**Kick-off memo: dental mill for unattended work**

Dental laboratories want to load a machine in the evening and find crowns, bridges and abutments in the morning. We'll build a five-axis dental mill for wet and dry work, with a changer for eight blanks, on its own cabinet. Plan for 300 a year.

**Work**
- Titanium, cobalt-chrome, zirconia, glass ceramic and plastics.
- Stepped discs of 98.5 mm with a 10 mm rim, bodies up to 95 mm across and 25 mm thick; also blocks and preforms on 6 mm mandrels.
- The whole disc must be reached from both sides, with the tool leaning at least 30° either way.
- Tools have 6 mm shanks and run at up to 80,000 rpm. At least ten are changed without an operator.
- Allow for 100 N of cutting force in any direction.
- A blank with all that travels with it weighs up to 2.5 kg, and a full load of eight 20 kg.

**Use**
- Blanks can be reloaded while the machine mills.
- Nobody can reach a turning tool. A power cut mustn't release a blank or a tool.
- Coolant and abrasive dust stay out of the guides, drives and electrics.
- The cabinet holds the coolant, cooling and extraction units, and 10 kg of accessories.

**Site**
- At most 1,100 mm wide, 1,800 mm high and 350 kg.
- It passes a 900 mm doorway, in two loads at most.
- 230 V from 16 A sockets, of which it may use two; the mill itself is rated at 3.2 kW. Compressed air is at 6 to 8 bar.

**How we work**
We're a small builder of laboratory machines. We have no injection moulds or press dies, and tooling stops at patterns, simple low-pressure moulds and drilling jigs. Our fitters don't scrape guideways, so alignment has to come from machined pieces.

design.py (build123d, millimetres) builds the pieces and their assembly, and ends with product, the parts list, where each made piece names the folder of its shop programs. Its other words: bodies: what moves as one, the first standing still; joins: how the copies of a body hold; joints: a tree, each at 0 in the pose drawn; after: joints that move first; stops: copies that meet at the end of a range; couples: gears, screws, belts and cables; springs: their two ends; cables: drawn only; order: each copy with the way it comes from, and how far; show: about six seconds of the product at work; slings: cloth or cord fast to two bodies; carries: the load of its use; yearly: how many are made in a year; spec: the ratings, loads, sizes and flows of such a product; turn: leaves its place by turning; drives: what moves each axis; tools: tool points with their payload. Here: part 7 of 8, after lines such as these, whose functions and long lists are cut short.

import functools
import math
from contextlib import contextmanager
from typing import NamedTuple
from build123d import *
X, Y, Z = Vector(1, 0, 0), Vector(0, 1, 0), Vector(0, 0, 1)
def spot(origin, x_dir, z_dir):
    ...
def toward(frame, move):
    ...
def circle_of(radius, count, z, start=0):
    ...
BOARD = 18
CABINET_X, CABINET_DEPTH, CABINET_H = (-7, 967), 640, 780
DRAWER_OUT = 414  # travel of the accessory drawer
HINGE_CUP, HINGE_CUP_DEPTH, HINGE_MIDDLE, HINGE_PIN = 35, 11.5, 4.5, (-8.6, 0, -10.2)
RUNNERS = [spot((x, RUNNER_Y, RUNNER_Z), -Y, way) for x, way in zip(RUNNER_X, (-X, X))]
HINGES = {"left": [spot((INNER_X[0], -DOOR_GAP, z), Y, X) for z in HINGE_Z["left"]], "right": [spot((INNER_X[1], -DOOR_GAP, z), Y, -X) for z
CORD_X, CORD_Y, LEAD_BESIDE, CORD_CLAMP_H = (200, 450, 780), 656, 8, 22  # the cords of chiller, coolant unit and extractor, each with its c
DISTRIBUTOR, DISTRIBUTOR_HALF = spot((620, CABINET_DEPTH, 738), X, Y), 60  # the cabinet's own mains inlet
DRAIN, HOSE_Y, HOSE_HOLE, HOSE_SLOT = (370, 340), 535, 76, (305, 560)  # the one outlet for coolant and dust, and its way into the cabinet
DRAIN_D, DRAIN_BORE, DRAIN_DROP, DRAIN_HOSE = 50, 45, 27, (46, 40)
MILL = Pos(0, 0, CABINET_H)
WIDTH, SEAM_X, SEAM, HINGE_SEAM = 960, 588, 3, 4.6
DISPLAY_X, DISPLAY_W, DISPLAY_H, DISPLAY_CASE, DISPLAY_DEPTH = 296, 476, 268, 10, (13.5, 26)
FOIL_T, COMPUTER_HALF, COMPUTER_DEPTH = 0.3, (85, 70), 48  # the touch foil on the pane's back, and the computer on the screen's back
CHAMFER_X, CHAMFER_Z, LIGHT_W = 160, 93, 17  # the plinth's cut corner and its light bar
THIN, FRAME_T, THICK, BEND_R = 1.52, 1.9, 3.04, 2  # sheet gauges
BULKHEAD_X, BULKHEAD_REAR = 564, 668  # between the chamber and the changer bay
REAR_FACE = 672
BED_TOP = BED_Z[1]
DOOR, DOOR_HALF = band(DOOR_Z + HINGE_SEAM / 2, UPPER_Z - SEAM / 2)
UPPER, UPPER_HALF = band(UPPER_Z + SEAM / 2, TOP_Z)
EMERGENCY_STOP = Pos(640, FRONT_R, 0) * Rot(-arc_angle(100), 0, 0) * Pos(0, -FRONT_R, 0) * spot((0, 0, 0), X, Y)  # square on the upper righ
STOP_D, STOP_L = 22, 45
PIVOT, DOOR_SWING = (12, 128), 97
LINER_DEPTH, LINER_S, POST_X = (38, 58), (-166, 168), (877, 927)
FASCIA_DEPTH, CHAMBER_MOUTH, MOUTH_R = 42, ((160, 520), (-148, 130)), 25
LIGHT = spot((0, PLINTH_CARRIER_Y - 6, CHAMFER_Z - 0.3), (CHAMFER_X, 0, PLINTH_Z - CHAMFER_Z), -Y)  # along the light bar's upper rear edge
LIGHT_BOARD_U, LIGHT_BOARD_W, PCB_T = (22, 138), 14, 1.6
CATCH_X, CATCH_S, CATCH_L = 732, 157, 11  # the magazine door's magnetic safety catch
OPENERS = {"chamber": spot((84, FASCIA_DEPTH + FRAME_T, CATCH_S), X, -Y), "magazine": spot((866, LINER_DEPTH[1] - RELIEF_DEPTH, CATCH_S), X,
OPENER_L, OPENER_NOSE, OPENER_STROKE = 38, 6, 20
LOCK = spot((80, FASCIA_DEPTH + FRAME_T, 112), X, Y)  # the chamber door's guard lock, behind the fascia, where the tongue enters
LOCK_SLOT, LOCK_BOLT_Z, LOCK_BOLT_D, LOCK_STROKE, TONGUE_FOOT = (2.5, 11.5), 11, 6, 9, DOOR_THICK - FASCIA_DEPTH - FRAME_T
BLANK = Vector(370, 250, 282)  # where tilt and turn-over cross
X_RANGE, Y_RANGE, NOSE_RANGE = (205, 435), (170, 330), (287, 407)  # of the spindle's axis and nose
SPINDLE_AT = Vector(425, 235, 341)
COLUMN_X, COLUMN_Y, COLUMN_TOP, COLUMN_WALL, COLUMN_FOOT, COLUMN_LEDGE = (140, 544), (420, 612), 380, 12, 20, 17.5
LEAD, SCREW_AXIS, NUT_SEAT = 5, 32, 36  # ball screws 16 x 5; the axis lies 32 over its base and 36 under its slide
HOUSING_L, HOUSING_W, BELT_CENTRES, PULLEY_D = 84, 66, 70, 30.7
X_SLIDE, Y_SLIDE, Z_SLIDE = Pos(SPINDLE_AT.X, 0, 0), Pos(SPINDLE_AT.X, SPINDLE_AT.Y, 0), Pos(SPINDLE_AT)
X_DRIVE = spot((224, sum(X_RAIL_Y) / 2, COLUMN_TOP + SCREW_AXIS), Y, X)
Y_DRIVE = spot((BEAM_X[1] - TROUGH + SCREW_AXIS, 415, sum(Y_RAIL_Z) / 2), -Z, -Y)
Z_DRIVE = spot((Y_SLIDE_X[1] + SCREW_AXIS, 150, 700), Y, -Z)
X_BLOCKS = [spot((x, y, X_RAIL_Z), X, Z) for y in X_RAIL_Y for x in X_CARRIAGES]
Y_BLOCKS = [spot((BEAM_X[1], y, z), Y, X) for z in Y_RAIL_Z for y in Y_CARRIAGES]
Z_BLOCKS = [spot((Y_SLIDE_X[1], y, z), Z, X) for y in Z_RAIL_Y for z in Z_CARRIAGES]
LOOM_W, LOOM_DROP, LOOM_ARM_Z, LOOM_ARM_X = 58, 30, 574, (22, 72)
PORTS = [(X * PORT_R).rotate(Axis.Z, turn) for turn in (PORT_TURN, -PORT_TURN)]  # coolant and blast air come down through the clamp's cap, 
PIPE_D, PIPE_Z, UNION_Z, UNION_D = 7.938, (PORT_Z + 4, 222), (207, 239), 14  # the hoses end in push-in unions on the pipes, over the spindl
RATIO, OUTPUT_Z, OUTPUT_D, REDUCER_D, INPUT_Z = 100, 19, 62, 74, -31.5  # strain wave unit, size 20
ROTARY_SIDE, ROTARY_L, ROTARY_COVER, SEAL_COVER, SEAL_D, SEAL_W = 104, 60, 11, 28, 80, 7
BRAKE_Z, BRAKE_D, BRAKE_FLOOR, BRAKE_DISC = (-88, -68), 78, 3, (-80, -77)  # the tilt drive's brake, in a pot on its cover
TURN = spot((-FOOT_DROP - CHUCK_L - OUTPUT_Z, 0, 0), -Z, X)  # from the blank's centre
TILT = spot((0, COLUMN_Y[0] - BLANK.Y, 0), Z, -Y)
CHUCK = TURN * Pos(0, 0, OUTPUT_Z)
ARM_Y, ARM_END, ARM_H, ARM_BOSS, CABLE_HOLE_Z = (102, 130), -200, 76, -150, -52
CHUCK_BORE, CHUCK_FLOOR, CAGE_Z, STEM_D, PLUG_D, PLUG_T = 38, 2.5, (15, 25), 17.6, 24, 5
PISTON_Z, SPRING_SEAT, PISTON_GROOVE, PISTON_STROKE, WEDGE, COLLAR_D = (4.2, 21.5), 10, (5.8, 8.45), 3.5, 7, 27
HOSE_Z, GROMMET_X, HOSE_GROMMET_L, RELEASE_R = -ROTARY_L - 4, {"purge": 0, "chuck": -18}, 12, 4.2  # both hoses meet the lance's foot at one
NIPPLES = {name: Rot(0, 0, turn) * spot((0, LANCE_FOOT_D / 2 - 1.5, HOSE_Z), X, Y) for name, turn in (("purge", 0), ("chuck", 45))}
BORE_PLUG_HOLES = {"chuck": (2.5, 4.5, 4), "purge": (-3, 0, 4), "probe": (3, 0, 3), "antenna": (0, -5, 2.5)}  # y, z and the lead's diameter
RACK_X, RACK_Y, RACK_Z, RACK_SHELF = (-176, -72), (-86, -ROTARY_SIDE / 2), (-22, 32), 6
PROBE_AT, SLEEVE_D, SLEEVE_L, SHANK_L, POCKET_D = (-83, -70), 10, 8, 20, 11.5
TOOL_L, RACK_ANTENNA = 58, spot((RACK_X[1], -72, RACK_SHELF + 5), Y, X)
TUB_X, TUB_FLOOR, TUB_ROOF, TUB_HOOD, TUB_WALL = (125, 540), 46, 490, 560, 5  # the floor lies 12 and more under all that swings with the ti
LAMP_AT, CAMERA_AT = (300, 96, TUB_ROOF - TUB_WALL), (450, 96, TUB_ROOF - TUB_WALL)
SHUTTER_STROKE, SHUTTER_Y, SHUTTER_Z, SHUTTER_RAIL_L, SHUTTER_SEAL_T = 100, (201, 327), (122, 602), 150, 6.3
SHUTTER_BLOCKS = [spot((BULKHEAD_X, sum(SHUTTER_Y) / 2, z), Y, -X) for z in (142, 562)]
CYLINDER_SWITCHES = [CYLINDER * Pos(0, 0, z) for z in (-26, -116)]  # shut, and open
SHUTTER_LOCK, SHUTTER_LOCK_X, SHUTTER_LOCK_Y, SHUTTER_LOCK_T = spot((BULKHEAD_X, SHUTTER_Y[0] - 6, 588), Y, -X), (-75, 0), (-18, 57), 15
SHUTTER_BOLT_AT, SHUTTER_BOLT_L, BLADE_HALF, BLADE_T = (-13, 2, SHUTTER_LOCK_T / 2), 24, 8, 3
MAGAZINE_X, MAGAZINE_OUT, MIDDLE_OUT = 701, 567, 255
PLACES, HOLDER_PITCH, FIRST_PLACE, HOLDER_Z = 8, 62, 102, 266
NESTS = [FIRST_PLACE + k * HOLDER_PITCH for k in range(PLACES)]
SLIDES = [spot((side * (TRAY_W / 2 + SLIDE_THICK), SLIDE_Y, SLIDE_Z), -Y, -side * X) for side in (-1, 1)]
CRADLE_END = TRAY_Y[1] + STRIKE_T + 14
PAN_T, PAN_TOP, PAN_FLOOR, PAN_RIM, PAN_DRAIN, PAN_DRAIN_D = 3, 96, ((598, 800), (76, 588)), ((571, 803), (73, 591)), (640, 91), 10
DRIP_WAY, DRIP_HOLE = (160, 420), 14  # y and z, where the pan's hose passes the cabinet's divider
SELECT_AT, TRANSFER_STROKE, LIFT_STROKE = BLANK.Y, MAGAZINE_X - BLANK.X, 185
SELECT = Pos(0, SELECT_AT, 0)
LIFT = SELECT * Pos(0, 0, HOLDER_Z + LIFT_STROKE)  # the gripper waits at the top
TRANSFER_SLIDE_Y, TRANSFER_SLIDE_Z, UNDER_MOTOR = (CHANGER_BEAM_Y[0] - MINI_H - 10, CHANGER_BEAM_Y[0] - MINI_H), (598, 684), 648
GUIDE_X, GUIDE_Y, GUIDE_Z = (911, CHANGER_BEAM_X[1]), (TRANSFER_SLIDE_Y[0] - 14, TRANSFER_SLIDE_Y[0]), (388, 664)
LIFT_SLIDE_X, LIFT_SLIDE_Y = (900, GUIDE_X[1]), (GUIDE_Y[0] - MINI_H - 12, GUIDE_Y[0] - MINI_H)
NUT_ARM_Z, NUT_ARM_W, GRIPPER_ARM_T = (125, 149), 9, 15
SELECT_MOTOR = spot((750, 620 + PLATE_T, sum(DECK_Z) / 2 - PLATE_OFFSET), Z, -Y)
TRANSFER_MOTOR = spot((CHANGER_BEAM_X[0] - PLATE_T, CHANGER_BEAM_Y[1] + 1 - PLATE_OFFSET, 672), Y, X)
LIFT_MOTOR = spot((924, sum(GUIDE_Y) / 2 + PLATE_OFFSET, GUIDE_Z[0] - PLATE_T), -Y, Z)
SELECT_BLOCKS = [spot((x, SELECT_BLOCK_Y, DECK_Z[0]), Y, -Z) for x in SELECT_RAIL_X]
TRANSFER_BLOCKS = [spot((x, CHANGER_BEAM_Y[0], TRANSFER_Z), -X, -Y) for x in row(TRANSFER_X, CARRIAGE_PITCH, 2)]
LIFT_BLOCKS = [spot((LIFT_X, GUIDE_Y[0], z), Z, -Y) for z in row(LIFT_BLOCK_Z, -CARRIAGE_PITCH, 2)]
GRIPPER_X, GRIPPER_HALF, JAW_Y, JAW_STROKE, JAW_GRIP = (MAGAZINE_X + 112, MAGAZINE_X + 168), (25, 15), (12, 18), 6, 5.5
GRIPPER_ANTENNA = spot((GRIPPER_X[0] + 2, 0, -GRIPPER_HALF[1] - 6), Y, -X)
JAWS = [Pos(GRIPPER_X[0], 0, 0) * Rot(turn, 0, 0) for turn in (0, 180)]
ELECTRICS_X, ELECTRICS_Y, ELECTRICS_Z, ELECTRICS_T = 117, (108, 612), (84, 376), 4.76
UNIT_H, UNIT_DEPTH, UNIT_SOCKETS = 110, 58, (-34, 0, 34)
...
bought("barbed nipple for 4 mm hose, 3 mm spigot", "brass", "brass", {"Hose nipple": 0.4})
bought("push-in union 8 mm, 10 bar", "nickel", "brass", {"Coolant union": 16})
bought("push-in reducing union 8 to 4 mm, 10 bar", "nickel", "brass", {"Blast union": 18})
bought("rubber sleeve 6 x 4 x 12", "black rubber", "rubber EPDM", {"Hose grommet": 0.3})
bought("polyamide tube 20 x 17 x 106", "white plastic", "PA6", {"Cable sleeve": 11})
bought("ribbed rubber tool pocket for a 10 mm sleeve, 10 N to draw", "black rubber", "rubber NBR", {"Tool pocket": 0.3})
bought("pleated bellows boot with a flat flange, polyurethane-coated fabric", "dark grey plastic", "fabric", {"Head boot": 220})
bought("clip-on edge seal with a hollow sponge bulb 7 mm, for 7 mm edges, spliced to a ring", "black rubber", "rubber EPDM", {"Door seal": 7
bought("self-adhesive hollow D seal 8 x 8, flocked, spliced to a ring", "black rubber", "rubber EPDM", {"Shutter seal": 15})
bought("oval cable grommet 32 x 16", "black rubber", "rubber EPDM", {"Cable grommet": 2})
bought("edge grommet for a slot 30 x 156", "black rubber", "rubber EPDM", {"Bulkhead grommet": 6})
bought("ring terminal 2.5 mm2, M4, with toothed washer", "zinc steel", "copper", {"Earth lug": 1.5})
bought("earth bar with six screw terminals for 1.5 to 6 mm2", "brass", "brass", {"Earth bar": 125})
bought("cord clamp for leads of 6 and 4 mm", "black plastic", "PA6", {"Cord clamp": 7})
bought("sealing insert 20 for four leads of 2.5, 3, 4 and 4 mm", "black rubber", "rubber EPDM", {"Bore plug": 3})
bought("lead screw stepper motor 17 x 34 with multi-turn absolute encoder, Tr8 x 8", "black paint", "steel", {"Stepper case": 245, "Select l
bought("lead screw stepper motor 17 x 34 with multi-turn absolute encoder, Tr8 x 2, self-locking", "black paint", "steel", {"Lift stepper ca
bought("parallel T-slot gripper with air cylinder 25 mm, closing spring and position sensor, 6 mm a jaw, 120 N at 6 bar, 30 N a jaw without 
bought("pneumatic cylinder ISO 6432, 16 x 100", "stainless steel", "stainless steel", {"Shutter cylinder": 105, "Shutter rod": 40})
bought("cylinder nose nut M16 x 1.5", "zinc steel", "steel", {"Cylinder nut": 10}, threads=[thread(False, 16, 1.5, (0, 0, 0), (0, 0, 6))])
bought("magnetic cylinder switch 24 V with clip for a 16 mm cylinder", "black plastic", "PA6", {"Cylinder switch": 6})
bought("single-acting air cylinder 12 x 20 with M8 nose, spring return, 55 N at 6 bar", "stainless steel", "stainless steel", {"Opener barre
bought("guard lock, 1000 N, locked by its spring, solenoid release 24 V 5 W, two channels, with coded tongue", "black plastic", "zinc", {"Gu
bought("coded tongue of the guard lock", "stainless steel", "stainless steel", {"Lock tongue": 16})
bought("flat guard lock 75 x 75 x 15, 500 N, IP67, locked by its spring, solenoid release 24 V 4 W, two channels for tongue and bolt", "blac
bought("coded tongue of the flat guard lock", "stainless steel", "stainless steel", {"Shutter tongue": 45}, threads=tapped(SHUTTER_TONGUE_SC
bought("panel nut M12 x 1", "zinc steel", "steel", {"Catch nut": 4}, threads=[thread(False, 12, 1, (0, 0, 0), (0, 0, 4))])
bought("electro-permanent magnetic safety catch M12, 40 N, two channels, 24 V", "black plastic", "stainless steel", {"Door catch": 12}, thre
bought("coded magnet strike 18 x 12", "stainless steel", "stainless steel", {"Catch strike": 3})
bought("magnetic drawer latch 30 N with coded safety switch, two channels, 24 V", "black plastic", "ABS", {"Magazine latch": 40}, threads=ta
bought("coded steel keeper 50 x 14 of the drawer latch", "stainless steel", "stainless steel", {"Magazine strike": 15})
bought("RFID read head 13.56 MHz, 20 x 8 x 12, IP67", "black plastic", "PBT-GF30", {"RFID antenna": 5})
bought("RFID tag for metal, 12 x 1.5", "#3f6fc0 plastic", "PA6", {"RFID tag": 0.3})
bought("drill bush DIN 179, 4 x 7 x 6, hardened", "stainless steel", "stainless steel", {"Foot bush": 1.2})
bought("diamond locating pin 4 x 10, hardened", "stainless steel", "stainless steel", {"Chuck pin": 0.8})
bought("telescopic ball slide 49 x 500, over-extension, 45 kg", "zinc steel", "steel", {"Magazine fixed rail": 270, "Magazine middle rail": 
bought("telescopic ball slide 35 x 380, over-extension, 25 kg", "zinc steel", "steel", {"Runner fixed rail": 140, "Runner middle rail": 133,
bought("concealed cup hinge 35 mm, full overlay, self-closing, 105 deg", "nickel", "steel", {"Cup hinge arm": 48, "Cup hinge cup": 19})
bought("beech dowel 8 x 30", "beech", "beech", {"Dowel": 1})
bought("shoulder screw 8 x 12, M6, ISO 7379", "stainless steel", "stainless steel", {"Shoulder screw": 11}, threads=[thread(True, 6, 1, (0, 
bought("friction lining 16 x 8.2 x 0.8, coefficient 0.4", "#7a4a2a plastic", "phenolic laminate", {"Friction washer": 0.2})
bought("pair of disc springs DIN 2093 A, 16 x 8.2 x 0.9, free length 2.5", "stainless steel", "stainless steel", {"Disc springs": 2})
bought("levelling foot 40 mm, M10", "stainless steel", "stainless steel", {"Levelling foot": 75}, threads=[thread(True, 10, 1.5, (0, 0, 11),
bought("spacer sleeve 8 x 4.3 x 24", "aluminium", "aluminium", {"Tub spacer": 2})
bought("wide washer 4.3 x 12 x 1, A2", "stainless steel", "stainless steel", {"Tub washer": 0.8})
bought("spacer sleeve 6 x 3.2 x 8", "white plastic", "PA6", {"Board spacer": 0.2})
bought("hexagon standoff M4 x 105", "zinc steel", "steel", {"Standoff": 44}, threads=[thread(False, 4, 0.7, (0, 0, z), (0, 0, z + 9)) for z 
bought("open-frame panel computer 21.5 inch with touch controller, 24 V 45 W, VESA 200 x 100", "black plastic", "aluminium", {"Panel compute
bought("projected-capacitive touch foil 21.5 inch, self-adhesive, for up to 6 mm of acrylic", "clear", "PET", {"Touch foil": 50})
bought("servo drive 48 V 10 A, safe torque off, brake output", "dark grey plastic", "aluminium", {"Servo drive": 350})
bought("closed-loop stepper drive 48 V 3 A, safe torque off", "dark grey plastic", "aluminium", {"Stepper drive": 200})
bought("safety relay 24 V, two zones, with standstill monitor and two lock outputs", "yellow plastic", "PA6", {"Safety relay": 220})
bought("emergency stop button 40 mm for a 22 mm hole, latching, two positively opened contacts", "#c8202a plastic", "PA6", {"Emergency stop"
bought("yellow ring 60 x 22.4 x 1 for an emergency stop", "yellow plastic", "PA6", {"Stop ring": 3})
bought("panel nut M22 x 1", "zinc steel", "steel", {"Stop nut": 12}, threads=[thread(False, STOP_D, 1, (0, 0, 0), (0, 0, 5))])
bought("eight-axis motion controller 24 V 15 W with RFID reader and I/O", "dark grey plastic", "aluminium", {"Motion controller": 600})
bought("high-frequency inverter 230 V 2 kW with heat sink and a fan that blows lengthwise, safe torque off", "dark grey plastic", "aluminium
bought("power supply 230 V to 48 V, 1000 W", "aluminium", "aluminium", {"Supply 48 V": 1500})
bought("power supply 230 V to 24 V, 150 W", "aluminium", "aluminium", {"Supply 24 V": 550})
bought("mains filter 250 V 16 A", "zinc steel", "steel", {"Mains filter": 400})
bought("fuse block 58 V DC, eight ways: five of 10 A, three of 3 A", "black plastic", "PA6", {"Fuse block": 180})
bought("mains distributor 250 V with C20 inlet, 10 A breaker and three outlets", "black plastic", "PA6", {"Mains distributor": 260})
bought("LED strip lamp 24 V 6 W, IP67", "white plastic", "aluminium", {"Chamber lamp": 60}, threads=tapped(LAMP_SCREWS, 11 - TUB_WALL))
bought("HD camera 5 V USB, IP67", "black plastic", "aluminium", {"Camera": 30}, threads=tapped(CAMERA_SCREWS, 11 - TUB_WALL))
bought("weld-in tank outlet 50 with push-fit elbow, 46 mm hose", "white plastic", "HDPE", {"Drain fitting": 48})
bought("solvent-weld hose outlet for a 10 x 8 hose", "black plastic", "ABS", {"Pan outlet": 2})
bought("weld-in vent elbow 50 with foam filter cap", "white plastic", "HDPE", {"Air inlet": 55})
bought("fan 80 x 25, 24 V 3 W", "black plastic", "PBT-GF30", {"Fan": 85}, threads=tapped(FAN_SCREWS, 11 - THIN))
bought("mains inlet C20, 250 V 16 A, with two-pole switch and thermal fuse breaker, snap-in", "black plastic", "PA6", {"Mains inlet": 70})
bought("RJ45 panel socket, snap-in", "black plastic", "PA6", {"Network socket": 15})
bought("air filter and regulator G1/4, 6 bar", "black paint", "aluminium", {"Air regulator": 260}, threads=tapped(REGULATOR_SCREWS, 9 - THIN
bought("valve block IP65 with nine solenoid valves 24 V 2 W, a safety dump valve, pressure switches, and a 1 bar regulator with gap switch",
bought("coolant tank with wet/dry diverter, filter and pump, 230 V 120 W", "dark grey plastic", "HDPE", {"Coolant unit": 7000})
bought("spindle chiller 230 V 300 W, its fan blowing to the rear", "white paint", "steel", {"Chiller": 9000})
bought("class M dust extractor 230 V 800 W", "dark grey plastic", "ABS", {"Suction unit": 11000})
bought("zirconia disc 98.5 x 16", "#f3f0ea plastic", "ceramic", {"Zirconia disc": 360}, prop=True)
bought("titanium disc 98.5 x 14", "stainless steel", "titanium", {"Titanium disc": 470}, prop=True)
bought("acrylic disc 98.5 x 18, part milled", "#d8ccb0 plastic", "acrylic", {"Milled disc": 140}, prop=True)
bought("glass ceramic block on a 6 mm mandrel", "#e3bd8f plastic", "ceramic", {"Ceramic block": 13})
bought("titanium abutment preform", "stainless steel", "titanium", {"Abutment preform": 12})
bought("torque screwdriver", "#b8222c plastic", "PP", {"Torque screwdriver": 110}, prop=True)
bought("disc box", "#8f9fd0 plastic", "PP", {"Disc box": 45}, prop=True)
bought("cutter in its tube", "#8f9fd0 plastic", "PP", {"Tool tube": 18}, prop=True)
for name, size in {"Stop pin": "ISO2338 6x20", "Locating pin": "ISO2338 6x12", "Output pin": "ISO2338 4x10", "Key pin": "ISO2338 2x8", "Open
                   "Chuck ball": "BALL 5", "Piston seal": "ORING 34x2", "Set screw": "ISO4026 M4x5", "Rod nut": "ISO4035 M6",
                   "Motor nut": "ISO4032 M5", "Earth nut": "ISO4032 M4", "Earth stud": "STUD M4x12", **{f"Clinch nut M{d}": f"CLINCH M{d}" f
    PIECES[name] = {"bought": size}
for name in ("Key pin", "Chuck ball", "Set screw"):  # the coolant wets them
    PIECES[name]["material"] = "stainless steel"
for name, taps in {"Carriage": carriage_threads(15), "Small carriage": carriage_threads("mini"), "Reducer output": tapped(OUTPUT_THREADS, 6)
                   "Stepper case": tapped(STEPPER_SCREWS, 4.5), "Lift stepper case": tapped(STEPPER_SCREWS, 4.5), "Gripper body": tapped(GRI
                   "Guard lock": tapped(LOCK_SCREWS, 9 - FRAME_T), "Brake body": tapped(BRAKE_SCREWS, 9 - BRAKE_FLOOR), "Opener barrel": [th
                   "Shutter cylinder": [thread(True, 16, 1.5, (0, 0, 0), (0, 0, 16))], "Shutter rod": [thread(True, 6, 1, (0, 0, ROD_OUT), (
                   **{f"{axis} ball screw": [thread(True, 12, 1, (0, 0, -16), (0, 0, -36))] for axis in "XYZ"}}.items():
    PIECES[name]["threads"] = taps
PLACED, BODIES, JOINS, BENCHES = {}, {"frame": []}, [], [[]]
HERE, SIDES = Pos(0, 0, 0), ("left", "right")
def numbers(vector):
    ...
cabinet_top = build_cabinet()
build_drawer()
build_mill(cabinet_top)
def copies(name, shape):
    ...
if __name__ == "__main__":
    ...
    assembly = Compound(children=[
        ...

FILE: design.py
        *copies("Tub spacer", make_tub_spacer()),  # Tub spacer
        *copies("Tub washer", make_tub_washer()),  # Tub washer
        *copies("Board spacer", make_board_spacer()),  # Board spacer
        *copies("Standoff", make_standoff()),  # Standoff
        *copies("Panel computer", make_panel_computer()),  # Panel computer
        *copies("Touch foil", make_touch_foil()),  # Touch foil
        *copies("Servo drive", make_servo_drive()),  # Servo drive
        *copies("Stepper drive", make_stepper_drive()),  # Stepper drive
        *copies("Safety relay", make_safety_relay()),  # Safety relay
        *copies("Emergency stop", make_emergency_stop()),  # Emergency stop
        *copies("Stop ring", make_stop_ring()),  # Stop ring
        *copies("Stop nut", make_stop_nut()),  # Stop nut
        *copies("Motion controller", make_motion_controller()),  # Motion controller
        *copies("Spindle inverter", make_spindle_inverter()),  # Spindle inverter
        *copies("Supply 48 V", make_supply_48_v()),  # Supply 48 V
        *copies("Supply 24 V", make_supply_24_v()),  # Supply 24 V
        *copies("Mains filter", make_mains_filter()),  # Mains filter
        *copies("Fuse block", make_fuse_block()),  # Fuse block
        *copies("Mains distributor", make_mains_distributor()),  # Mains distributor
        *copies("Chamber lamp", make_chamber_lamp()),  # Chamber lamp
        *copies("Camera", make_camera()),  # Camera
        *copies("Drain fitting", make_drain_fitting()),  # Drain fitting
        *copies("Pan outlet", make_pan_outlet()),  # Pan outlet
        *copies("Air inlet", make_air_inlet()),  # Air inlet
        *copies("Fan", make_fan()),  # Fan
        *copies("Mains inlet", make_mains_inlet()),  # Mains inlet
        *copies("Network socket", make_network_socket()),  # Network socket
        *copies("Air regulator", make_air_regulator()),  # Air regulator
        *copies("Valve block", make_valve_block()),  # Valve block
        *copies("Coolant unit", make_coolant_unit()),  # Coolant unit
        *copies("Chiller", make_chiller()),  # Chiller
        *copies("Suction unit", make_suction_unit()),  # Suction unit
        *copies("Zirconia disc", make_zirconia_disc()),  # Zirconia disc
        *copies("Titanium disc", make_titanium_disc()),  # Titanium disc
        *copies("Milled disc", make_milled_disc()),  # Milled disc
        *copies("Ceramic block", make_ceramic_block()),  # Ceramic block
        *copies("Abutment preform", make_abutment_preform()),  # Abutment preform
        *copies("Torque screwdriver", make_torque_screwdriver()),  # Torque screwdriver
        *copies("Disc box", make_disc_box()),  # Disc box
        *copies("Tool tube", make_tool_tube()),  # Tool tube
        *copies("Stop pin", make_stop_pin()),  # Stop pin
        *copies("Locating pin", make_locating_pin()),  # Locating pin
        *copies("Output pin", make_output_pin()),  # Output pin
        *copies("Key pin", make_key_pin()),  # Key pin
        *copies("Opener nut", make_opener_nut()),  # Opener nut
        *copies("Chuck ball", make_chuck_ball()),  # Chuck ball
        *copies("Piston seal", make_piston_seal()),  # Piston seal
        *copies("Set screw", make_set_screw()),  # Set screw
        *copies("Rod nut", make_rod_nut()),  # Rod nut
        *copies("Motor nut", make_motor_nut()),  # Motor nut
        *copies("Earth nut", make_earth_nut()),  # Earth nut
        *copies("Earth stud", make_earth_stud()),  # Earth stud
        *copies("Clinch nut M3", make_clinch_nut_m3()),  # Clinch nut M3
        *copies("Clinch nut M4", make_clinch_nut_m4()),  # Clinch nut M4
        *copies("Clinch nut M5", make_clinch_nut_m5()),  # Clinch nut M5
        *copies("Wood screw 4x16", make_screw("WOOD 4x16")),  # Wood screw 4x16
        *copies("Wood screw 4x35", make_screw("WOOD 4x35")),  # Wood screw 4x35
        *copies("Wood screw 3.5x16", make_screw("WOOD 3.5x16")),  # Wood screw 3.5x16
        *copies("Wood screw 4x12", make_screw("WOOD 4x12")),  # Wood screw 4x12
        *copies("Cap screw M8x35", make_screw("ISO4762 M8x35")),  # Cap screw M8x35
        *copies("Cap screw M3x8", make_screw("ISO4762 M3x8")),  # Cap screw M3x8
        *copies("Cap screw M3x16", make_screw("ISO4762 M3x16")),  # Cap screw M3x16
        *copies("Cap screw M4x12", make_screw("ISO4762 M4x12")),  # Cap screw M4x12
        *copies("Cap screw M5x30", make_screw("ISO4762 M5x30")),  # Cap screw M5x30
        *copies("Cap screw M8x30", make_screw("ISO4762 M8x30")),  # Cap screw M8x30
        *copies("Cap screw M4x20", make_screw("ISO4762 M4x20")),  # Cap screw M4x20
        *copies("Cap screw M5x20", make_screw("ISO4762 M5x20")),  # Cap screw M5x20
        *copies("Cap screw M3x10", make_screw("ISO4762 M3x10")),  # Cap screw M3x10
        *copies("Cap screw M5x16", make_screw("ISO4762 M5x16")),  # Cap screw M5x16
        *copies("Cap screw M5x60", make_screw("ISO4762 M5x60")),  # Cap screw M5x60
        *copies("Button screw M4x6", make_screw("ISO7380 M4x6")),  # Button screw M4x6
        *copies("Button screw M3x16", make_screw("ISO7380 M3x16")),  # Button screw M3x16
        *copies("Button screw M4x10", make_screw("ISO7380 M4x10")),  # Button screw M4x10
        *copies("Button screw M4x8", make_screw("ISO7380 M4x8")),  # Button screw M4x8
        *copies("Button screw M5x12", make_screw("ISO7380 M5x12")),  # Button screw M5x12
        *copies("Button screw M5x16", make_screw("ISO7380 M5x16")),  # Button screw M5x16
        *copies("Countersunk screw M4x35", make_screw("ISO10642 M4x35")),  # Countersunk screw M4x35
        *copies("Cap screw M6x70", make_screw("ISO4762 M6x70")),  # Cap screw M6x70
        *copies("Cap screw M4x16", make_screw("ISO4762 M4x16")),  # Cap screw M4x16
        *copies("Cap screw M4x40", make_screw("ISO4762 M4x40")),  # Cap screw M4x40
        *copies("Cap screw M4x10", make_screw("ISO4762 M4x10")),  # Cap screw M4x10
        *copies("Countersunk screw M3x10", make_screw("ISO10642 M3x10")),  # Countersunk screw M3x10
        *copies("Cap screw M5x25", make_screw("ISO4762 M5x25")),  # Cap screw M5x25
        *copies("Cap screw M6x20", make_screw("ISO4762 M6x20")),  # Cap screw M6x20
        *copies("Cap screw M6x25", make_screw("ISO4762 M6x25")),  # Cap screw M6x25
        *copies("Cap screw M6x30", make_screw("ISO4762 M6x30")),  # Cap screw M6x30
        *copies("Button screw M4x12", make_screw("ISO7380 M4x12")),  # Button screw M4x12
        *copies("Button screw M4x20", make_screw("ISO7380 M4x20")),  # Button screw M4x20
        *copies("Button screw M3x5", make_screw("ISO7380 M3x5")),  # Button screw M3x5
        *copies("Button screw M4x16", make_screw("ISO7380 M4x16")),  # Button screw M4x16
        *copies("Button screw M4x35", make_screw("ISO7380 M4x35")),  # Button screw M4x35
        *copies("Cap screw M3x12", make_screw("ISO4762 M3x12")),  # Cap screw M3x12
        *copies("Countersunk screw M4x12", make_screw("ISO10642 M4x12")),  # Countersunk screw M4x12
        *copies("Tapping screw 2.9x9.5", make_screw("TAPPING 2.9x9.5")),  # Tapping screw 2.9x9.5
        *copies("Button screw M5x20", make_screw("ISO7380 M5x20")),  # Button screw M5x20
        *copies("Countersunk screw M4x30", make_screw("ISO10642 M4x30")),  # Countersunk screw M4x30
    ])


# ================================================================ how it moves
def world(*point):
    return numbers((MILL * Pos(*point)).position)


# ================================================================ cables and hoses; points are in the mill's frame
CABLES = []
POWER, SIGNAL, AIR, WATER, EARTHING = "orange rubber", "black rubber", "blue plastic", "green plastic", "#b5cc18 plastic"
SOCKET_X, WIRING_X, DUCT_Y = ELECTRICS_X - UNIT_DEPTH - 7, 22, 648


def cable(d, finish, *legs):
    """Each leg is a body and the corners of the run on it, rounded to three diameters; between two legs the cable hangs in a loop."""
    through = []
    for body, *points in legs:
        points = [Vector(p) for p in points]
        ways = [(b - a).normalized() for a, b in zip(points, points[1:])]
        run = [(points[0], ways[0])]
        for corner, before, after in zip(points[1:], ways, ways[1:]):
            reach = 3.1 * d * math.tan(math.radians(before.get_angle(after)) / 2)
            run += [(corner - before * reach, before), (corner + after * reach, after)]
        through += [[body, world(point), numbers(way)] for point, way in run + [(points[-1], ways[-1])]]
    CABLES.append({"d": d, "finish": finish, "through": through})


def socket(unit, copy, k):
    """Out of a unit's socket to the wiring plane."""
    y, z = UNITS[unit][1][copy], UNITS[unit][2] + UNIT_SOCKETS[k]
    return [(SOCKET_X, y, z), (WIRING_X, y, z)]


def board_socket(name):
    x, y, z = (VALVE_BOARD * Pos(*BOARD_SOCKETS[name], PCB_T)).position
    return [(x, y, z), (WIRING_X, y, z)]


def to_duct(z):
    """From the wiring plane round the plate's end, behind the column."""
    return [(WIRING_X, 594, z), (80, 600, z), (112, 628, z)]


def from_cabinet(x, unit_top):
    """From a unit in the cabinet out of its back and up into the duct."""
    return [(x, 540, unit_top - CABINET_H), (x, 540, 440 - CABINET_H), (x, CORD_Y, 440 - CABINET_H)]


def to_changer(z):
    return [(200, DUCT_Y, z), (BULKHEAD_X - 40, DUCT_Y, z)]


def from_valves(valve, z, port=0):
    """Out from under the hood, and up to the duct."""
    x, y, level = VALVES.position.X - 12 + 24 * port, VALVES.position.Y + VALVE_Y[valve], 152 + 0.7 * (z - 206)
    return [(x, y, BED_TOP + 52), (x, y, level), (x, 620, level), (x - 40, DUCT_Y, z)]


def from_inverter(name):
    """Through the bulkhead, to behind the column."""
    x, y, z = (INVERTER * Pos(-30, INVERTER_SIZE[1] / 2 + 7, INVERTER_SOCKETS[name])).position
    return [(x, y, z), (x, DUCT_Y - 8, z), (215, DUCT_Y - 8, z)]


def to_lug(name):
    return [(EARTH[name] * Pos(LUG_L + more, 0, 2)).position for more in (14, 0)]


def x_loop(k, *run):
    """Lane k of the loop behind the saddle: the end of the fixed leg, and the start of the leg on the saddle. Lanes from 7 on lie in a second layer."""
    layer, k = divmod(k, 7)
    y, out = 618 + 7 * k, 8 * layer
    return ("frame", *run, (240, y, 400 - out), (330, y, 400 - out)), ("x slide", (444, y, 500 + out), (356 - 6 * k, y, 500 + out))


def to_y_slide(k, *run):
    fixed, saddle = x_loop(k, *run)
    layer, k = divmod(k, 7)
    x, y, z = 452 + 7.5 * k, 530 - 5 * k, 490 + 8 * layer
    return fixed, (*saddle, (356 - 6 * k, y, z), (x, y, z), (x, 590, z)), ("y slide", (x, 470, LOOM_ARM_Z - 4 - 8 * layer))


def to_spindle(d, finish, k, end, *run):
    fixed, saddle, cross = to_y_slide(k, *run)
    x, _, z = cross[1]
    cable(d, finish, fixed, saddle, (*cross, (x, 320, z), (x, 320, 660)), ("z slide", (end[0].X, end[0].Y, 620), *end))


def to_changer_beam(k, *run):
    """The loop that hangs beside the bulkhead, from the middle of the beam's travel: one leg is tied flat on the bulkhead, the other on the beam's back."""
    x, y, z = 588 + 7 * k, 485 - 7 * k, 540 + 7 * k
    return ("frame", *run, (569, DUCT_Y - 8, 320), (569, DUCT_Y - 8, z), (569, y, z), (569, y, 460)), ("select", (x, 335, 460), (x, 335, 660 - 6 * k))


def along_beam(k, *run):
    """On to the loop that hangs from the middle of the gripper's travel."""
    fixed, beam = to_changer_beam(k, *run)
    return fixed, (*beam, (762 - 6 * k, 335, beam[-1][2]), (762 - 6 * k, 335, 600), (762 - 6 * k, 360, 560), (762 - 6 * k, 360, 500))


def through_tilt_shaft(y, z):
    """From inside the column through the hollow reducer into the arm's bore; y and z set it off the middle."""
    return ((BLANK.X + y, 540, BLANK.Z + z), (BLANK.X + y, 480, BLANK.Z + z)), ("tilt arm", (BLANK.X + y, 400, BLANK.Z + z), (BLANK.X + y, BLANK.Y + sum(ARM_Y) / 2 + y, BLANK.Z + z))

def lay_cables():
    for d, finish, a, b in ((6, SIGNAL, ("Mains filter", 0, 1), ("Supply 48 V", 0, 1)), (6, SIGNAL, ("Mains filter", 0, 0), ("Supply 24 V", 0, 0)),
                            (8, POWER, ("Supply 48 V", 0, 2), ("Fuse block", 0, 0)), (4, SIGNAL, ("Supply 24 V", 0, 2), ("Motion controller", 0, 0)),
                            (4, SIGNAL, ("Supply 24 V", 0, 2), ("Safety relay", 0, 0))):
        cable(d, finish, ("frame", *socket(*a), *reversed(socket(*b))))
    for d, name, unit, z in ((7, "mains", "Mains filter", 192), (4, "control", "Safety relay", 202)):
        cable(d, SIGNAL, ("frame", *from_inverter(name), *reversed(to_duct(z)), *reversed(socket(unit, 0, 2))))
    inlet = (INLET_AT[0], REAR_FACE - 30, INLET_AT[1] + 15)
    runs = ([inlet, (INLET_AT[0], 622, inlet[2]), (95, 614, 230)], [*reversed(to_lug("bed")), (690, DUCT_Y, 122), (112, DUCT_Y, 122), (75, 605, 200)], [*reversed(to_lug("rear cover")), (75, 615, 250)],
            [*reversed(to_lug("frame")), (30, 590, 340)], [*reversed(to_lug("top cover")), (85, 660, 700), (85, 635, 380)])
    for run, terminal in zip(runs, EARTH_TERMINALS):
        cable(3, EARTHING, ("frame", *run, *[(EARTH_BAR * Pos(x, terminal, z)).position for x, z in ((-40, 24), (-24, EARTH_BAR_H / 2), (3, EARTH_BAR_H / 2))]))
    chain = [("Motion controller", 0), ("Safety relay", 0), *[("Stepper drive", k) for k in (2, 1, 0)], *[("Servo drive", k) for k in (4, 3, 2, 1, 0)]]
    for a, b in zip(chain, chain[1:]):  # bus and safe torque off, from unit to unit
        cable(4, SIGNAL, ("frame", *socket(*a, 2), *reversed(socket(*b, 2))))
    for d, unit, way in ((5, "Servo drive", 1), (4, "Stepper drive", 2)):  # 48 V, to each drive from a fuse of its own
        for k in range(len(UNITS[unit][1])):
            cable(d, POWER, ("frame", *socket("Fuse block", 0, way), *reversed(socket(unit, k, 1))))
    cable(7, SIGNAL, ("frame", (INLET_AT[0], REAR_FACE - 30, INLET_AT[1]), (INLET_AT[0], 618, INLET_AT[1]), (60, 595, 170), (WIRING_X, 592, 165), *reversed(socket("Mains filter", 0, 1))))
    cable(5, SIGNAL, ("frame", (NETWORK_AT[0], REAR_FACE - 22, NETWORK_AT[1]), (NETWORK_AT[0], 622, NETWORK_AT[1]), (60, 588, 105), (WIRING_X, 500, 100), (WIRING_X, 490, 240), *reversed(socket("Motion controller", 0, 1))))
    cable(4, SIGNAL, ("frame", *socket("Supply 24 V", 0, 1), *reversed(board_socket("supply"))))
    cable(4, SIGNAL, ("frame", *socket("Motion controller", 0, 0), *reversed(board_socket("control"))))
    cable(3, SIGNAL, ("frame", *board_socket("fan"), (WIRING_X, 560, 300), (WIRING_X, 594, 322), (75, 604, 322), (75, REAR_FACE - THIN - 25, 322)))  # fan

    # the five axes and the spindle
    cable(7, POWER, ("frame", *socket("Servo drive", 4, 0), (WIRING_X - 4, 516, 300), (WIRING_X - 4, 516, 412), (42, 516, 412)))
    fixed, saddle = x_loop(6, *socket("Servo drive", 0, 0), *to_duct(215), (200, 640, 225))
    cable(7, POWER, fixed, (*saddle[:2], (285, 660, 500), (285, 640, 620), (285, 597, 620)))
    fixed, saddle, cross = to_y_slide(0, *socket("Servo drive", 1, 0), *to_duct(245), (190, 622, 255))
    cable(7, POWER, fixed, saddle, (*cross, (452, 425, 570), (443, 385, 550), (443, 385, 594)))
    top, ports = SPINDLE_AT + Z * 245, circle_of(16, 4, 0, 45)
    to_spindle(8, POWER, 1, [top + Z * 4], *from_inverter("motor"))
    for k, x in ((2, 150), (3, 170)):
        to_spindle(6, WATER, k, [top + ports[k]], *from_cabinet(x, BOARD + 330), (x, CORD_Y, -20), (x + 20, 650, 110), (x + 50, 640, 330))
    to_spindle(6, AIR, 4, [top + ports[0]], *from_valves("collet", 250), (480, DUCT_Y, 250), (215, 646, 300))
    to_spindle(4, AIR, 8, [top + ports[1]], *from_valves("sealing air", 256), (480, DUCT_Y, 256), (225, 632, 300))
    coolant, blast = ([SPINDLE_AT + port + Z * (PIPE_Z[1] + 2)] for port in PORTS)
    to_spindle(4, AIR, 9, [blast[0] + (0, 20, 38), blast[0] + Z * 22, *blast], *from_valves("blast", 262), (480, DUCT_Y, 262), (235, 639, 305))
    to_spindle(8, WATER, 5, coolant, *from_cabinet(330, BOARD + 300), (330, CORD_Y, -20), (225, 653, 300))
    lay_rotary_cables()
    lay_changer_cables()

    # display, light, camera, catches and valves
    behind_display = [(UPPER * Pos(116, depth, -110)).position for depth in (70, DISPLAY_DEPTH[1])]
    cable(6, SIGNAL, ("frame", *socket("Motion controller", 0, 1), (WIRING_X, 140, 400), (60, 140, 500), *behind_display))
    tail = ((200, 9.8, -133), (200, 12.5, -152), (200, 36, -152), (200, 36, -60), (DISPLAY_X - COMPUTER_HALF[0], 36, -60))
    cable(1, SIGNAL, ("frame", *[(UPPER * Pos(point)).position for point in tail]))  # the touch foil's flat tail
    to_stop = [(UPPER * Pos(x, 36, s)).position for x, s in ((60, -100), (60, 98), (EMERGENCY_STOP.position.X - STOP_D / 2, 98))]
    cable(4, SIGNAL, ("frame", *socket("Safety relay", 0, 1), (WIRING_X, 140, 400), (60, 140, 500), *to_stop))
    for k, (x, y, z) in enumerate((LAMP_AT, CAMERA_AT)):
        cable(4, SIGNAL, ("frame", *(socket("Motion controller", 0, 1) if k else board_socket("lamp")), (WIRING_X, 150, 380 + 8 * k), (70, y + 22, 505 + 8 * k), (x - 30, y + 6 * k, 505 + 8 * k), (x, y, 505 + 8 * k), (x, y, z)))
    light = [(LIGHT * Pos(sum(LIGHT_BOARD_U) / 2, -LIGHT_W / 2, z)).position for z in (-40, -PCB_T)]
    cable(3, SIGNAL, ("frame", *board_socket("light bar"), (WIRING_X, 140, 96), (40, 70, 90), *light))
    catch = [(DOOR * Pos(x, FASCIA_DEPTH + CATCH_L - 2.5, CATCH_S)).position for x in (615, CATCH_X - 6)]
    cable(4, SIGNAL, ("frame", *socket("Safety relay", 0, 1), (WIRING_X, 170, 395), *[(DOOR * LOCK * Pos(8, 42, z)).position for z in (66, 26)]))
    x, y, z = (SHUTTER_LOCK * Pos(-51, SHUTTER_LOCK_Y[1], SHUTTER_LOCK_T / 2)).position
    cable(4, SIGNAL, ("frame", *socket("Safety relay", 0, 1), *to_duct(186), (200, DUCT_Y, 108), (x, DUCT_Y, 108), (x, y, 108), (x, y, z)))
    cable(4, SIGNAL, ("frame", *socket("Safety relay", 0, 1), *to_duct(208), *to_changer(130), (574, DUCT_Y, 130), (574, 135, 130), (574, 135, 470), (600, 112, 478), *catch))
    cable(4, SIGNAL, ("frame", *socket("Safety relay", 0, 0), *to_duct(214), *to_changer(140), (760, DUCT_Y, 140), (760, CRADLE_END - 7, 172), (MAGAZINE_X + 25, CRADLE_END - 7, 172)))
    end = VALVES.position.Y + VALVE_HALF
    for d, source, x, z in ((6, board_socket("valves"), 850, 150), (4, socket("Safety relay", 0, 0), 836, 156), (5, socket("Motion controller", 0, 0), 822, 161)):
        cable(d, SIGNAL, ("frame", *source, *to_duct(z + 55), *to_changer(z), (x, DUCT_Y, z), (x, end + 30, 92), (x, end, 92)))
    for k, switch in enumerate(CYLINDER_SWITCHES):
        x, y, z = (switch * Pos(0, 12, -10)).position
        beside = [(x + 6, 630, z), (x + 6, y + 30, z), (x, y + 15, z)] if k == 0 else [(x, 630, z)]
        cable(2.5, SIGNAL, ("frame", *socket("Motion controller", 0, 0), *to_duct(196 + 3 * k), (520, DUCT_Y, 196 + 3 * k), (546, 640, 500), *beside, (x, y, z)))

    # air, drain, suction, and mains for the units in the cabinet
    cable(8, AIR, ("frame", (REGULATOR_AT[0], REAR_FACE + 10, REGULATOR_AT[1] - 40), (REGULATOR_AT[0], 620, REGULATOR_AT[1] - 40), (878, end + 30, 170), (878, end + 30, 92), (878, end, 92)))
    for k, y in enumerate((462, 590)):
        cable(4, AIR, ("frame", *from_valves("shutter", 226 + 8 * k, k), (520, DUCT_Y, 226 + 8 * k), (552, 636, 500), (553, y, 540), (530, y, 555), (530, y, 578)))
    behind = [(DOOR * OPENERS["chamber"] * Pos(0, 0, -OPENER_L - more)).position for more in (40, 0)]
    cable(4, AIR, ("frame", *from_valves("chamber door", 246), (200, DUCT_Y, 246), *reversed(to_duct(250)), (WIRING_X, 590, 382), (WIRING_X, 200, 430), *behind))
    opener, depth = OPENERS["magazine"].position, LINER_DEPTH[1] + 5
    up_the_liner = [(DOOR * Pos(x, depth, s)).position for x, s in ((935, -100), (935, opener.Z), (opener.X + 8, opener.Z))]
    cable(4, AIR, ("frame", *from_valves("magazine door", 250, 1)[:2], (935, 460, 190), (935, 75, 190), *up_the_liner))
    low = TUB_FLOOR - DRAIN_DROP
    cable(DRAIN_HOSE[0], "grey plastic", ("frame", (DRAIN[0], DRAIN[1] + 45, low), (DRAIN[0], HOSE_Y, low), (DRAIN[0], HOSE_Y, BOARD + 300 - CABINET_H)))
    cable(DRAIN_HOSE[0], "grey plastic", ("frame", (570, HOSE_Y, 250 - CABINET_H), (650, HOSE_Y, 250 - CABINET_H)))
    (x, y), (across, z) = PAN_DRAIN, (DRIP_WAY[0], DRIP_WAY[1] - CABINET_H)
    cable(PAN_DRAIN_D, "grey plastic", ("frame", (x, y, BED_TOP - 22), (x, y, -80), (x + 18, across, -240), (x + 18, across, z), (540, across, z), (540, across, BOARD + 300 - CABINET_H)))
    for k, (at, height, level) in enumerate(zip(CORD_X, (330, 300, 400), (10, -6, 0))):
        cord, lead = ([(x, 540, BOARD + height - CABINET_H), (x, 540, 460 - CABINET_H), (x, CORD_Y, 460 - CABINET_H)] for x in (at, at + LEAD_BESIDE))
        side = math.copysign(1, at - DISTRIBUTOR.position.X)
        outlet = DISTRIBUTOR.position + (side * DISTRIBUTOR_HALF, 28, level - CABINET_H)
        cable(6, SIGNAL, ("frame", *cord, (at, CORD_Y, outlet.Z), (at - side * 40, outlet.Y, outlet.Z), outlet))
        up, z = 148 + 20 * k, 148 + 14 * k
        cable(4, SIGNAL, ("frame", *lead, (at + LEAD_BESIDE, CORD_Y, -15), (up, CORD_Y, 40), (up, 640, z), *reversed(to_duct(z)), *reversed(socket("Motion controller", 0, 0))))


def lay_rotary_cables():
    def into_column(y, z=228):
        return [(WIRING_X, y, z), (200, y, z)]

    cable(6, POWER, ("frame", *socket("Servo drive", 2, 0), *into_column(492), (270, COLUMN_Y[0] - CABLE_HOLE_Z, BLANK.Z), (BLANK.X - 33, COLUMN_Y[0] - CABLE_HOLE_Z, BLANK.Z)))
    for body, frame in (("frame", Pos(BLANK) * TILT), ("tilt arm", Pos(BLANK) * TURN)):  # from each encoder to its motor's cable
        cable(1.5, SIGNAL, (body, *[(frame * Pos(point)).position for point in ((27, 8, -ROTARY_L - 4), (8, 30, -ROTARY_L - 4), (0, 31, CABLE_HOLE_Z - 2))]))
    cable(1.5, SIGNAL, ("frame", *[(Pos(BLANK) * TILT * Pos(point)).position for point in ((-8, 30, BRAKE_Z[1]), (0, 31, CABLE_HOLE_Z - 2))]))  # and from the tilt brake
    bore_y, hole_x, end = BLANK.Y + sum(ARM_Y) / 2, BLANK.X + TURN.position.X + CABLE_HOLE_Z, BLANK.X + ARM_END
    fixed, arm = through_tilt_shaft(0, 2.5)
    cable(5, POWER, ("frame", *socket("Servo drive", 3, 0), *into_column(500), (280, 540, 270), *fixed), (*arm, (hole_x, bore_y, BLANK.Z + 2.5), (hole_x, BLANK.Y + 33, BLANK.Z + 2.5)))

    def out_of_arm(lead, beyond):
        y, z, _ = BORE_PLUG_HOLES[lead]
        return [(x, bore_y + y, BLANK.Z + z) for x in (hole_x + 20, end - beyond)]

    for k, (name, lane) in enumerate((("purge", (-2, -3)), ("chuck", (5, 2.5)))):
        fixed, arm = through_tilt_shaft(*lane)
        air = [*from_valves(name, 240 + 4 * k), (200, DUCT_Y, 240 + 4 * k), (130, 625, 236 + 4 * k), (130, 508, 236 - 4 * k), (200, 506, 236 - 4 * k), (280, 546 + 6 * k, 262 + 14 * k)]
        x = GROMMET_X[name]
        outside, inside = ((Pos(BLANK) * TURN * Pos(x, y, HOSE_Z)).position for y in (ROTARY_SIDE / 2 + 10, -x))
        nipple = (Pos(BLANK) * TURN * NIPPLES[name] * Pos(0, 0, 10)).position
        cable(4, AIR, ("frame", *air, *fixed), (*arm, *out_of_arm(name, 15), (end - 15, 335, outside.Z), outside, *[inside] * bool(x), nipple))
    fixed, arm = through_tilt_shaft(3, -3)
    probe = BLANK + (*PROBE_AT, RACK_Z[1] - 40)
    cable(3, SIGNAL, ("frame", *socket("Motion controller", 0, 0), *into_column(507), (280, 552, 256), *fixed),
          (*arm, *out_of_arm("probe", 11), (end - 11, bore_y + 3, 242), (end + 16, bore_y - 40, 225), (probe.X, probe.Y, 225), probe))
    fixed, arm = through_tilt_shaft(-4.5, 3)
    antenna = BLANK + (RACK_ANTENNA * Pos(0, -4, 6)).position
    cable(2.5, SIGNAL, ("frame", *socket("Motion controller", 0, 1), *into_column(496, 223), (280, 534, 276), *fixed),
          (*arm, *out_of_arm("antenna", 10), (end - 10, bore_y, 241), (end + 18, bore_y - 40, 221), (antenna.X, antenna.Y, 221), antenna))


def lay_changer_cables():
    def from_drive(k, z):
        return [*socket("Stepper drive", k, 0), *to_duct(220 + 7 * k), *to_changer(z)]

    cable(5, POWER, ("frame", *from_drive(0, 165), (750, 655, 165), (750, 655, SELECT_MOTOR.position.Z - 21)))
    fixed, beam = to_changer_beam(0, *from_drive(1, 175), (580, DUCT_Y, 175))
    x, y, z = (SELECT * TRANSFER_MOTOR * Pos(0, 21, -16)).position
    cable(5, POWER, fixed, (*beam[:2], (588, 335, 690), (566, 335, z + 19), (x, y, z + 19), (x, y, z)))
    x, y, z = (SELECT * LIFT_MOTOR * Pos(21, 14, -26)).position
    beside, behind = GUIDE_X[1] - 3.5, SELECT_AT + TRANSFER_SLIDE_Y[0] + 4
    down_the_guide = [(910, 334, 500), (910, 334, 590), (beside, 334, 590), (beside, behind, 560), (beside, behind, 418), (beside, y - 16, 378), (x, y - 16, z), (x, y, z)]
    cable(5, POWER, *along_beam(1, *from_drive(2, 185), (587, DUCT_Y, 185)), ("transfer", *down_the_guide))
    hoses = [(4, AIR, [*from_valves("gripper", 206 + 8 * k, k), (594 + 7 * k, DUCT_Y, 206 + 8 * k)]) for k in (0, 1)]
    sensors = (4, SIGNAL, [*socket("Motion controller", 0, 1), *to_duct(241), *to_changer(194), (592, DUCT_Y, 194)])
    x, z = LIFT_SLIDE_X[0], HOLDER_Z + LIFT_STROKE
    for k, (d, finish, run) in enumerate([*hoses, sensors]):  # up behind the slide, and back under the nut arm
        port, rising, falling, top = SELECT_AT + 16 - 6 * k, SELECT_AT + 30 - 5 * k, SELECT_AT + 76 + 5 * k, z + NUT_ARM_Z[0] - 13 + 5 * k
        cable(d, finish, *along_beam(k + 2, *run), ("lift", (x, falling, 500), (x, falling, top), (x, rising, top), (x, rising, z + 30), (x - 17, port, z), (GRIPPER_X[1], port, z)))
    antenna = (LIFT * GRIPPER_ANTENNA * Pos(-10, 0, 6)).position  # its lead joins the sensor's at the gripper's socket
    front = SELECT_AT - GRIPPER_HALF[0] + 3
    cable(2, SIGNAL, ("lift", antenna, (antenna.X, front, antenna.Z), (GRIPPER_X[1] + 14, front, antenna.Z), (GRIPPER_X[1] + 14, front, z - 6), (GRIPPER_X[1], front, z - 6)))


lay_cables()


def slide(name, on, moves, at, axis, span, **more):
    return {"name": name, "type": "slide", "on": on, "moves": moves, "at": numbers(at.position), "axis": numbers(axis), "range": list(span), **more}


def hinge(name, on, moves, frame, span=None, **more):
    """About the frame's z axis."""
    return {"name": name, "type": "hinge", "on": on, "moves": moves, "at": numbers(frame.position), "axis": numbers(toward(frame, Z)), **({"range": list(span)} if span else {}), **more}


def rotor(name, on, frame):
    return hinge(name, on, name, frame)


def geared(follows, drive, ratio, *between):
    return {"follows": follows, "drive": drive, "ratio": ratio, "between": list(between), "unit": True}


def drive(joint, fixed, moving, rated, peak, speed, **more):
    return {"joint": joint, "by": [fixed, moving], "rated": rated, "peak": peak, "speed": speed, **more}


CENTRE, PIVOT_AXIS = MILL * Pos(BLANK), MILL * spot((SEAM_X, *PIVOT), Y, X)
MAGAZINE_IN = {"magazine left slide": MIDDLE_OUT, "magazine right slide": MIDDLE_OUT, "magazine": MAGAZINE_OUT - MIDDLE_OUT}
RAISED = {"z": NOSE_RANGE[1] - SPINDLE_AT.Z}  # the tool is clear of the work
STEPPER_LEAD, LIFT_LEAD, AJAR = 8, 2, 3

product = {
    "name": "Five-axis dental mill with blank changer",
    "yearly": 300,

    "pieces": PIECES,
    "bodies": BODIES,
    "joins": JOINS,
    # "after" on x, z, tilt, turn and transfer is no lock but the controller's keep-out rule, which holds the tool clear of the work, and the gripper of head and shutter
    "joints": [
        slide("x", "frame", "x slide", MILL * X_SLIDE * X_BLOCKS[0], X, [x - SPINDLE_AT.X for x in X_RANGE], after=RAISED),
        slide("y", "x slide", "y slide", MILL * Y_SLIDE * Y_BLOCKS[0], Y, [y - SPINDLE_AT.Y for y in Y_RANGE]),
        slide("z", "y slide", "z slide", MILL * Z_SLIDE * Z_BLOCKS[0], Z, [z - SPINDLE_AT.Z for z in NOSE_RANGE], after={"y": Y_RANGE[1] - SPINDLE_AT.Y}),
        hinge("spindle", "z slide", "spindle", MILL * Z_SLIDE),
        hinge("tilt", "frame", "tilt arm", CENTRE * TILT, (-35, 90), after=RAISED),
        hinge("turn", "tilt arm", "chuck", CENTRE * TURN, after=RAISED),
        slide("unclamp", "chuck", "chuck piston", CENTRE * CHUCK * Pos(0, 0, SPRING_SEAT), X, (0, PISTON_STROKE), holds_by="load"),  # with no holder in, the piston sinks 1.7 further
        rotor("x screw", "frame", MILL * X_DRIVE),
        rotor("y screw", "x slide", MILL * X_SLIDE * Y_DRIVE),
        rotor("z screw", "y slide", MILL * Y_SLIDE * Z_DRIVE),
        rotor("z motor", "y slide", MILL * Y_SLIDE * Z_DRIVE * Pos(0, BELT_CENTRES, 0)),
        rotor("tilt rotor", "frame", CENTRE * TILT),
        rotor("turn rotor", "tilt arm", CENTRE * TURN),
        slide("select", "frame", "select", MILL * SELECT * SELECT_BLOCKS[0], Y, (NESTS[0] - SELECT_AT, NESTS[-1] - SELECT_AT)),
        slide("transfer", "select", "transfer", MILL * SELECT * TRANSFER_BLOCKS[1], -X, (0, TRANSFER_STROKE), after={**RAISED, "x": -150, "shutter bolt": LOCK_STROKE, "shutter": SHUTTER_STROKE}),
        slide("lift", "transfer", "lift", MILL * LIFT * LIFT_BLOCKS[1], Z, (-LIFT_STROKE, 0)),
        rotor("select screw", "frame", MILL * SELECT_MOTOR),
        rotor("transfer screw", "select", MILL * SELECT * TRANSFER_MOTOR),
        rotor("lift screw", "transfer", MILL * SELECT * LIFT_MOTOR),
        *[slide(f"jaw {k + 1}", "lift", f"jaw {k + 1}", MILL * LIFT * jaw, toward(jaw, -Y), (0, JAW_STROKE)) for k, jaw in enumerate(JAWS)],
        slide("shutter", "frame", "shutter", MILL * SHUTTER_BLOCKS[0], Y, (0, SHUTTER_STROKE), after={"shutter bolt": LOCK_STROKE}),
        slide("shutter bolt", "frame", "shutter bolt", MILL * SHUTTER_LOCK * Pos(SHUTTER_BOLT_AT) * Pos(0, SHUTTER_BOLT_L, 0), -Z, (0, LOCK_STROKE)),
        *[slide(f"magazine {side} slide", "frame", f"magazine {side} slide", MILL * Pos(MAGAZINE_X, 0, 0) * rail, Y, (0, MIDDLE_OUT)) for side, rail in zip(SIDES, SLIDES)],
        slide("magazine", "magazine left slide", "magazine", MILL * Pos(MAGAZINE_X, -MIDDLE_OUT, 0) * SLIDES[0], Y, (0, MAGAZINE_OUT - MIDDLE_OUT)),
        hinge("magazine door", "frame", "magazine door", PIVOT_AXIS, (-DOOR_SWING, 0), after=MAGAZINE_IN, holds_by=["Friction washer-1", "Pivot block-1"]),
        hinge("chamber door", "frame", "chamber door", PIVOT_AXIS, (0, DOOR_SWING), after={"lock bolt": LOCK_STROKE}, holds_by=["Friction washer-5", "Pivot block-3"]),
        slide("lock bolt", "frame", "lock bolt", MILL * DOOR * LOCK * Pos(12, 0, LOCK_BOLT_Z), X, (0, LOCK_STROKE)),
        # an opener only pushes its door, which then goes on by hand
        *[slide(f"{door} opener", "frame", f"{door} opener", MILL * DOOR * OPENERS[door], toward(DOOR, -Y), (0, OPENER_STROKE), **more)
          for door, more in (("chamber", {"after": {"lock bolt": LOCK_STROKE, "chamber door": AJAR}}), ("magazine", {}))],
        *[slide(f"drawer {side} slide", "frame", f"drawer {side} slide", runner, Y, (0, DRAWER_OUT / 2)) for side, runner in zip(SIDES, RUNNERS)],
        slide("drawer", "drawer left slide", "drawer", RUNNERS[0], Y, (0, DRAWER_OUT / 2)),
        *[hinge(f"{side} door", "frame", f"{side} door", hinges[0] * spot(HINGE_PIN, X, -Y), (0, 105)) for side, hinges in HINGES.items()],
    ],
    "stops": [
        {"joint": "magazine door", "at": 0, "between": ["Hinge arm-1", "Stop pin-1"]},
        {"joint": "chamber door", "at": DOOR_SWING, "between": ["Hinge arm-3", "Stop pin-3"]},
    ],
    "springs": [{"copy": "Chuck spring-1", "from": ["chuck", numbers((CENTRE * CHUCK * Pos(0, 0, CAGE_Z[1])).position)], "to": ["chuck piston", numbers((CENTRE * CHUCK * Pos(0, 0, SPRING_SEAT)).position)]}],
    "slings": [["Head boot-1", "frame", "z slide"]],
    "couples": [
        geared("x screw", "x", -360 / LEAD, "X ball screw-1", "Ball nut-1"),
        geared("y screw", "y", 360 / LEAD, "Y ball screw-1", "Ball nut-2"),
        geared("z screw", "z", 360 / LEAD, "Z ball screw-1", "Ball nut-3"),
        {"follows": "z motor", "drive": "z screw", "between": ["Motor pulley-1", "Screw pulley-1"], "belt": "Toothed belt-1"},
        geared("tilt rotor", "tilt", -RATIO, "Reducer input-1", "Reducer output-1"),
        geared("turn rotor", "turn", -RATIO, "Reducer input-2", "Reducer output-2"),
        geared("select screw", "select", 360 / STEPPER_LEAD, "Select lead screw-1", "Lead nut-1"),
        geared("transfer screw", "transfer", 360 / STEPPER_LEAD, "Transfer lead screw-1", "Lead nut-2"),
        geared("lift screw", "lift", -360 / LIFT_LEAD, "Lift lead screw-1", "Lift lead nut-1"),
    ],
    "drives": [
        drive("x", "Servo case-1", "Servo shaft-1", 720, 2100, 100),
        drive("y", "Servo case-2", "Servo shaft-2", 720, 2100, 100),
        drive("z", "Brake servo case-1", "Brake servo shaft-1", 680, 2000, 100, brake=True),
        drive("spindle", "Spindle housing-1", "Spindle shaft-1", 0.15, 0.35, 480000),  # rated at full speed, with the inverter limited to 1500 W
        # without power a brake on its rotor holds tilt with 50 N m against the arm's 8; turn-over relies on its sealed reducer, which takes some 30 N m to drive back
        drive("tilt", "Torque motor stator-1", "Torque motor rotor-1", 40, 82, 180, brake=True),
        drive("turn", "Torque motor stator-2", "Torque motor rotor-2", 40, 82, 200),
        drive("select", "Stepper case-1", "Select lead screw-1", 90, 110, 80),
        drive("transfer", "Stepper case-2", "Transfer lead screw-1", 90, 110, 80),
        drive("lift", "Lift stepper case-1", "Lift lead screw-1", 170, 240, 30),
        *[drive(f"jaw {k}", "Gripper body-1", f"Gripper jaw-{k}", 120, 120, 60) for k in (1, 2)],
        drive("shutter", "Shutter cylinder-1", "Shutter rod-1", 100, 120, 300),
        drive("lock bolt", "Guard lock-1", "Lock bolt-1", 10, 15, 200),
        drive("shutter bolt", "Shutter lock-1", "Shutter bolt-1", 10, 15, 200),
        *[drive(f"{door} opener", f"Opener barrel-{k + 1}", f"Opener rod-{k + 1}", 55, 55, 50) for k, door in enumerate(OPENERS)],
    ],
    "carries": [{"on": ["Magazine tray-1"], "newtons": 200}, {"on": ["Drawer bottom-1"], "newtons": 100}],
    "tools": [
        {"on": "Spindle shaft-1", "at": world(SPINDLE_AT), "payload_kg": 0.05},
        {"on": "Ball cage-1", "at": world(BLANK), "payload_kg": 2.5},
        {"on": "Gripper body-1", "at": world(MAGAZINE_X, SELECT_AT, HOLDER_Z + LIFT_STROKE), "payload_kg": 2.5},
    ],
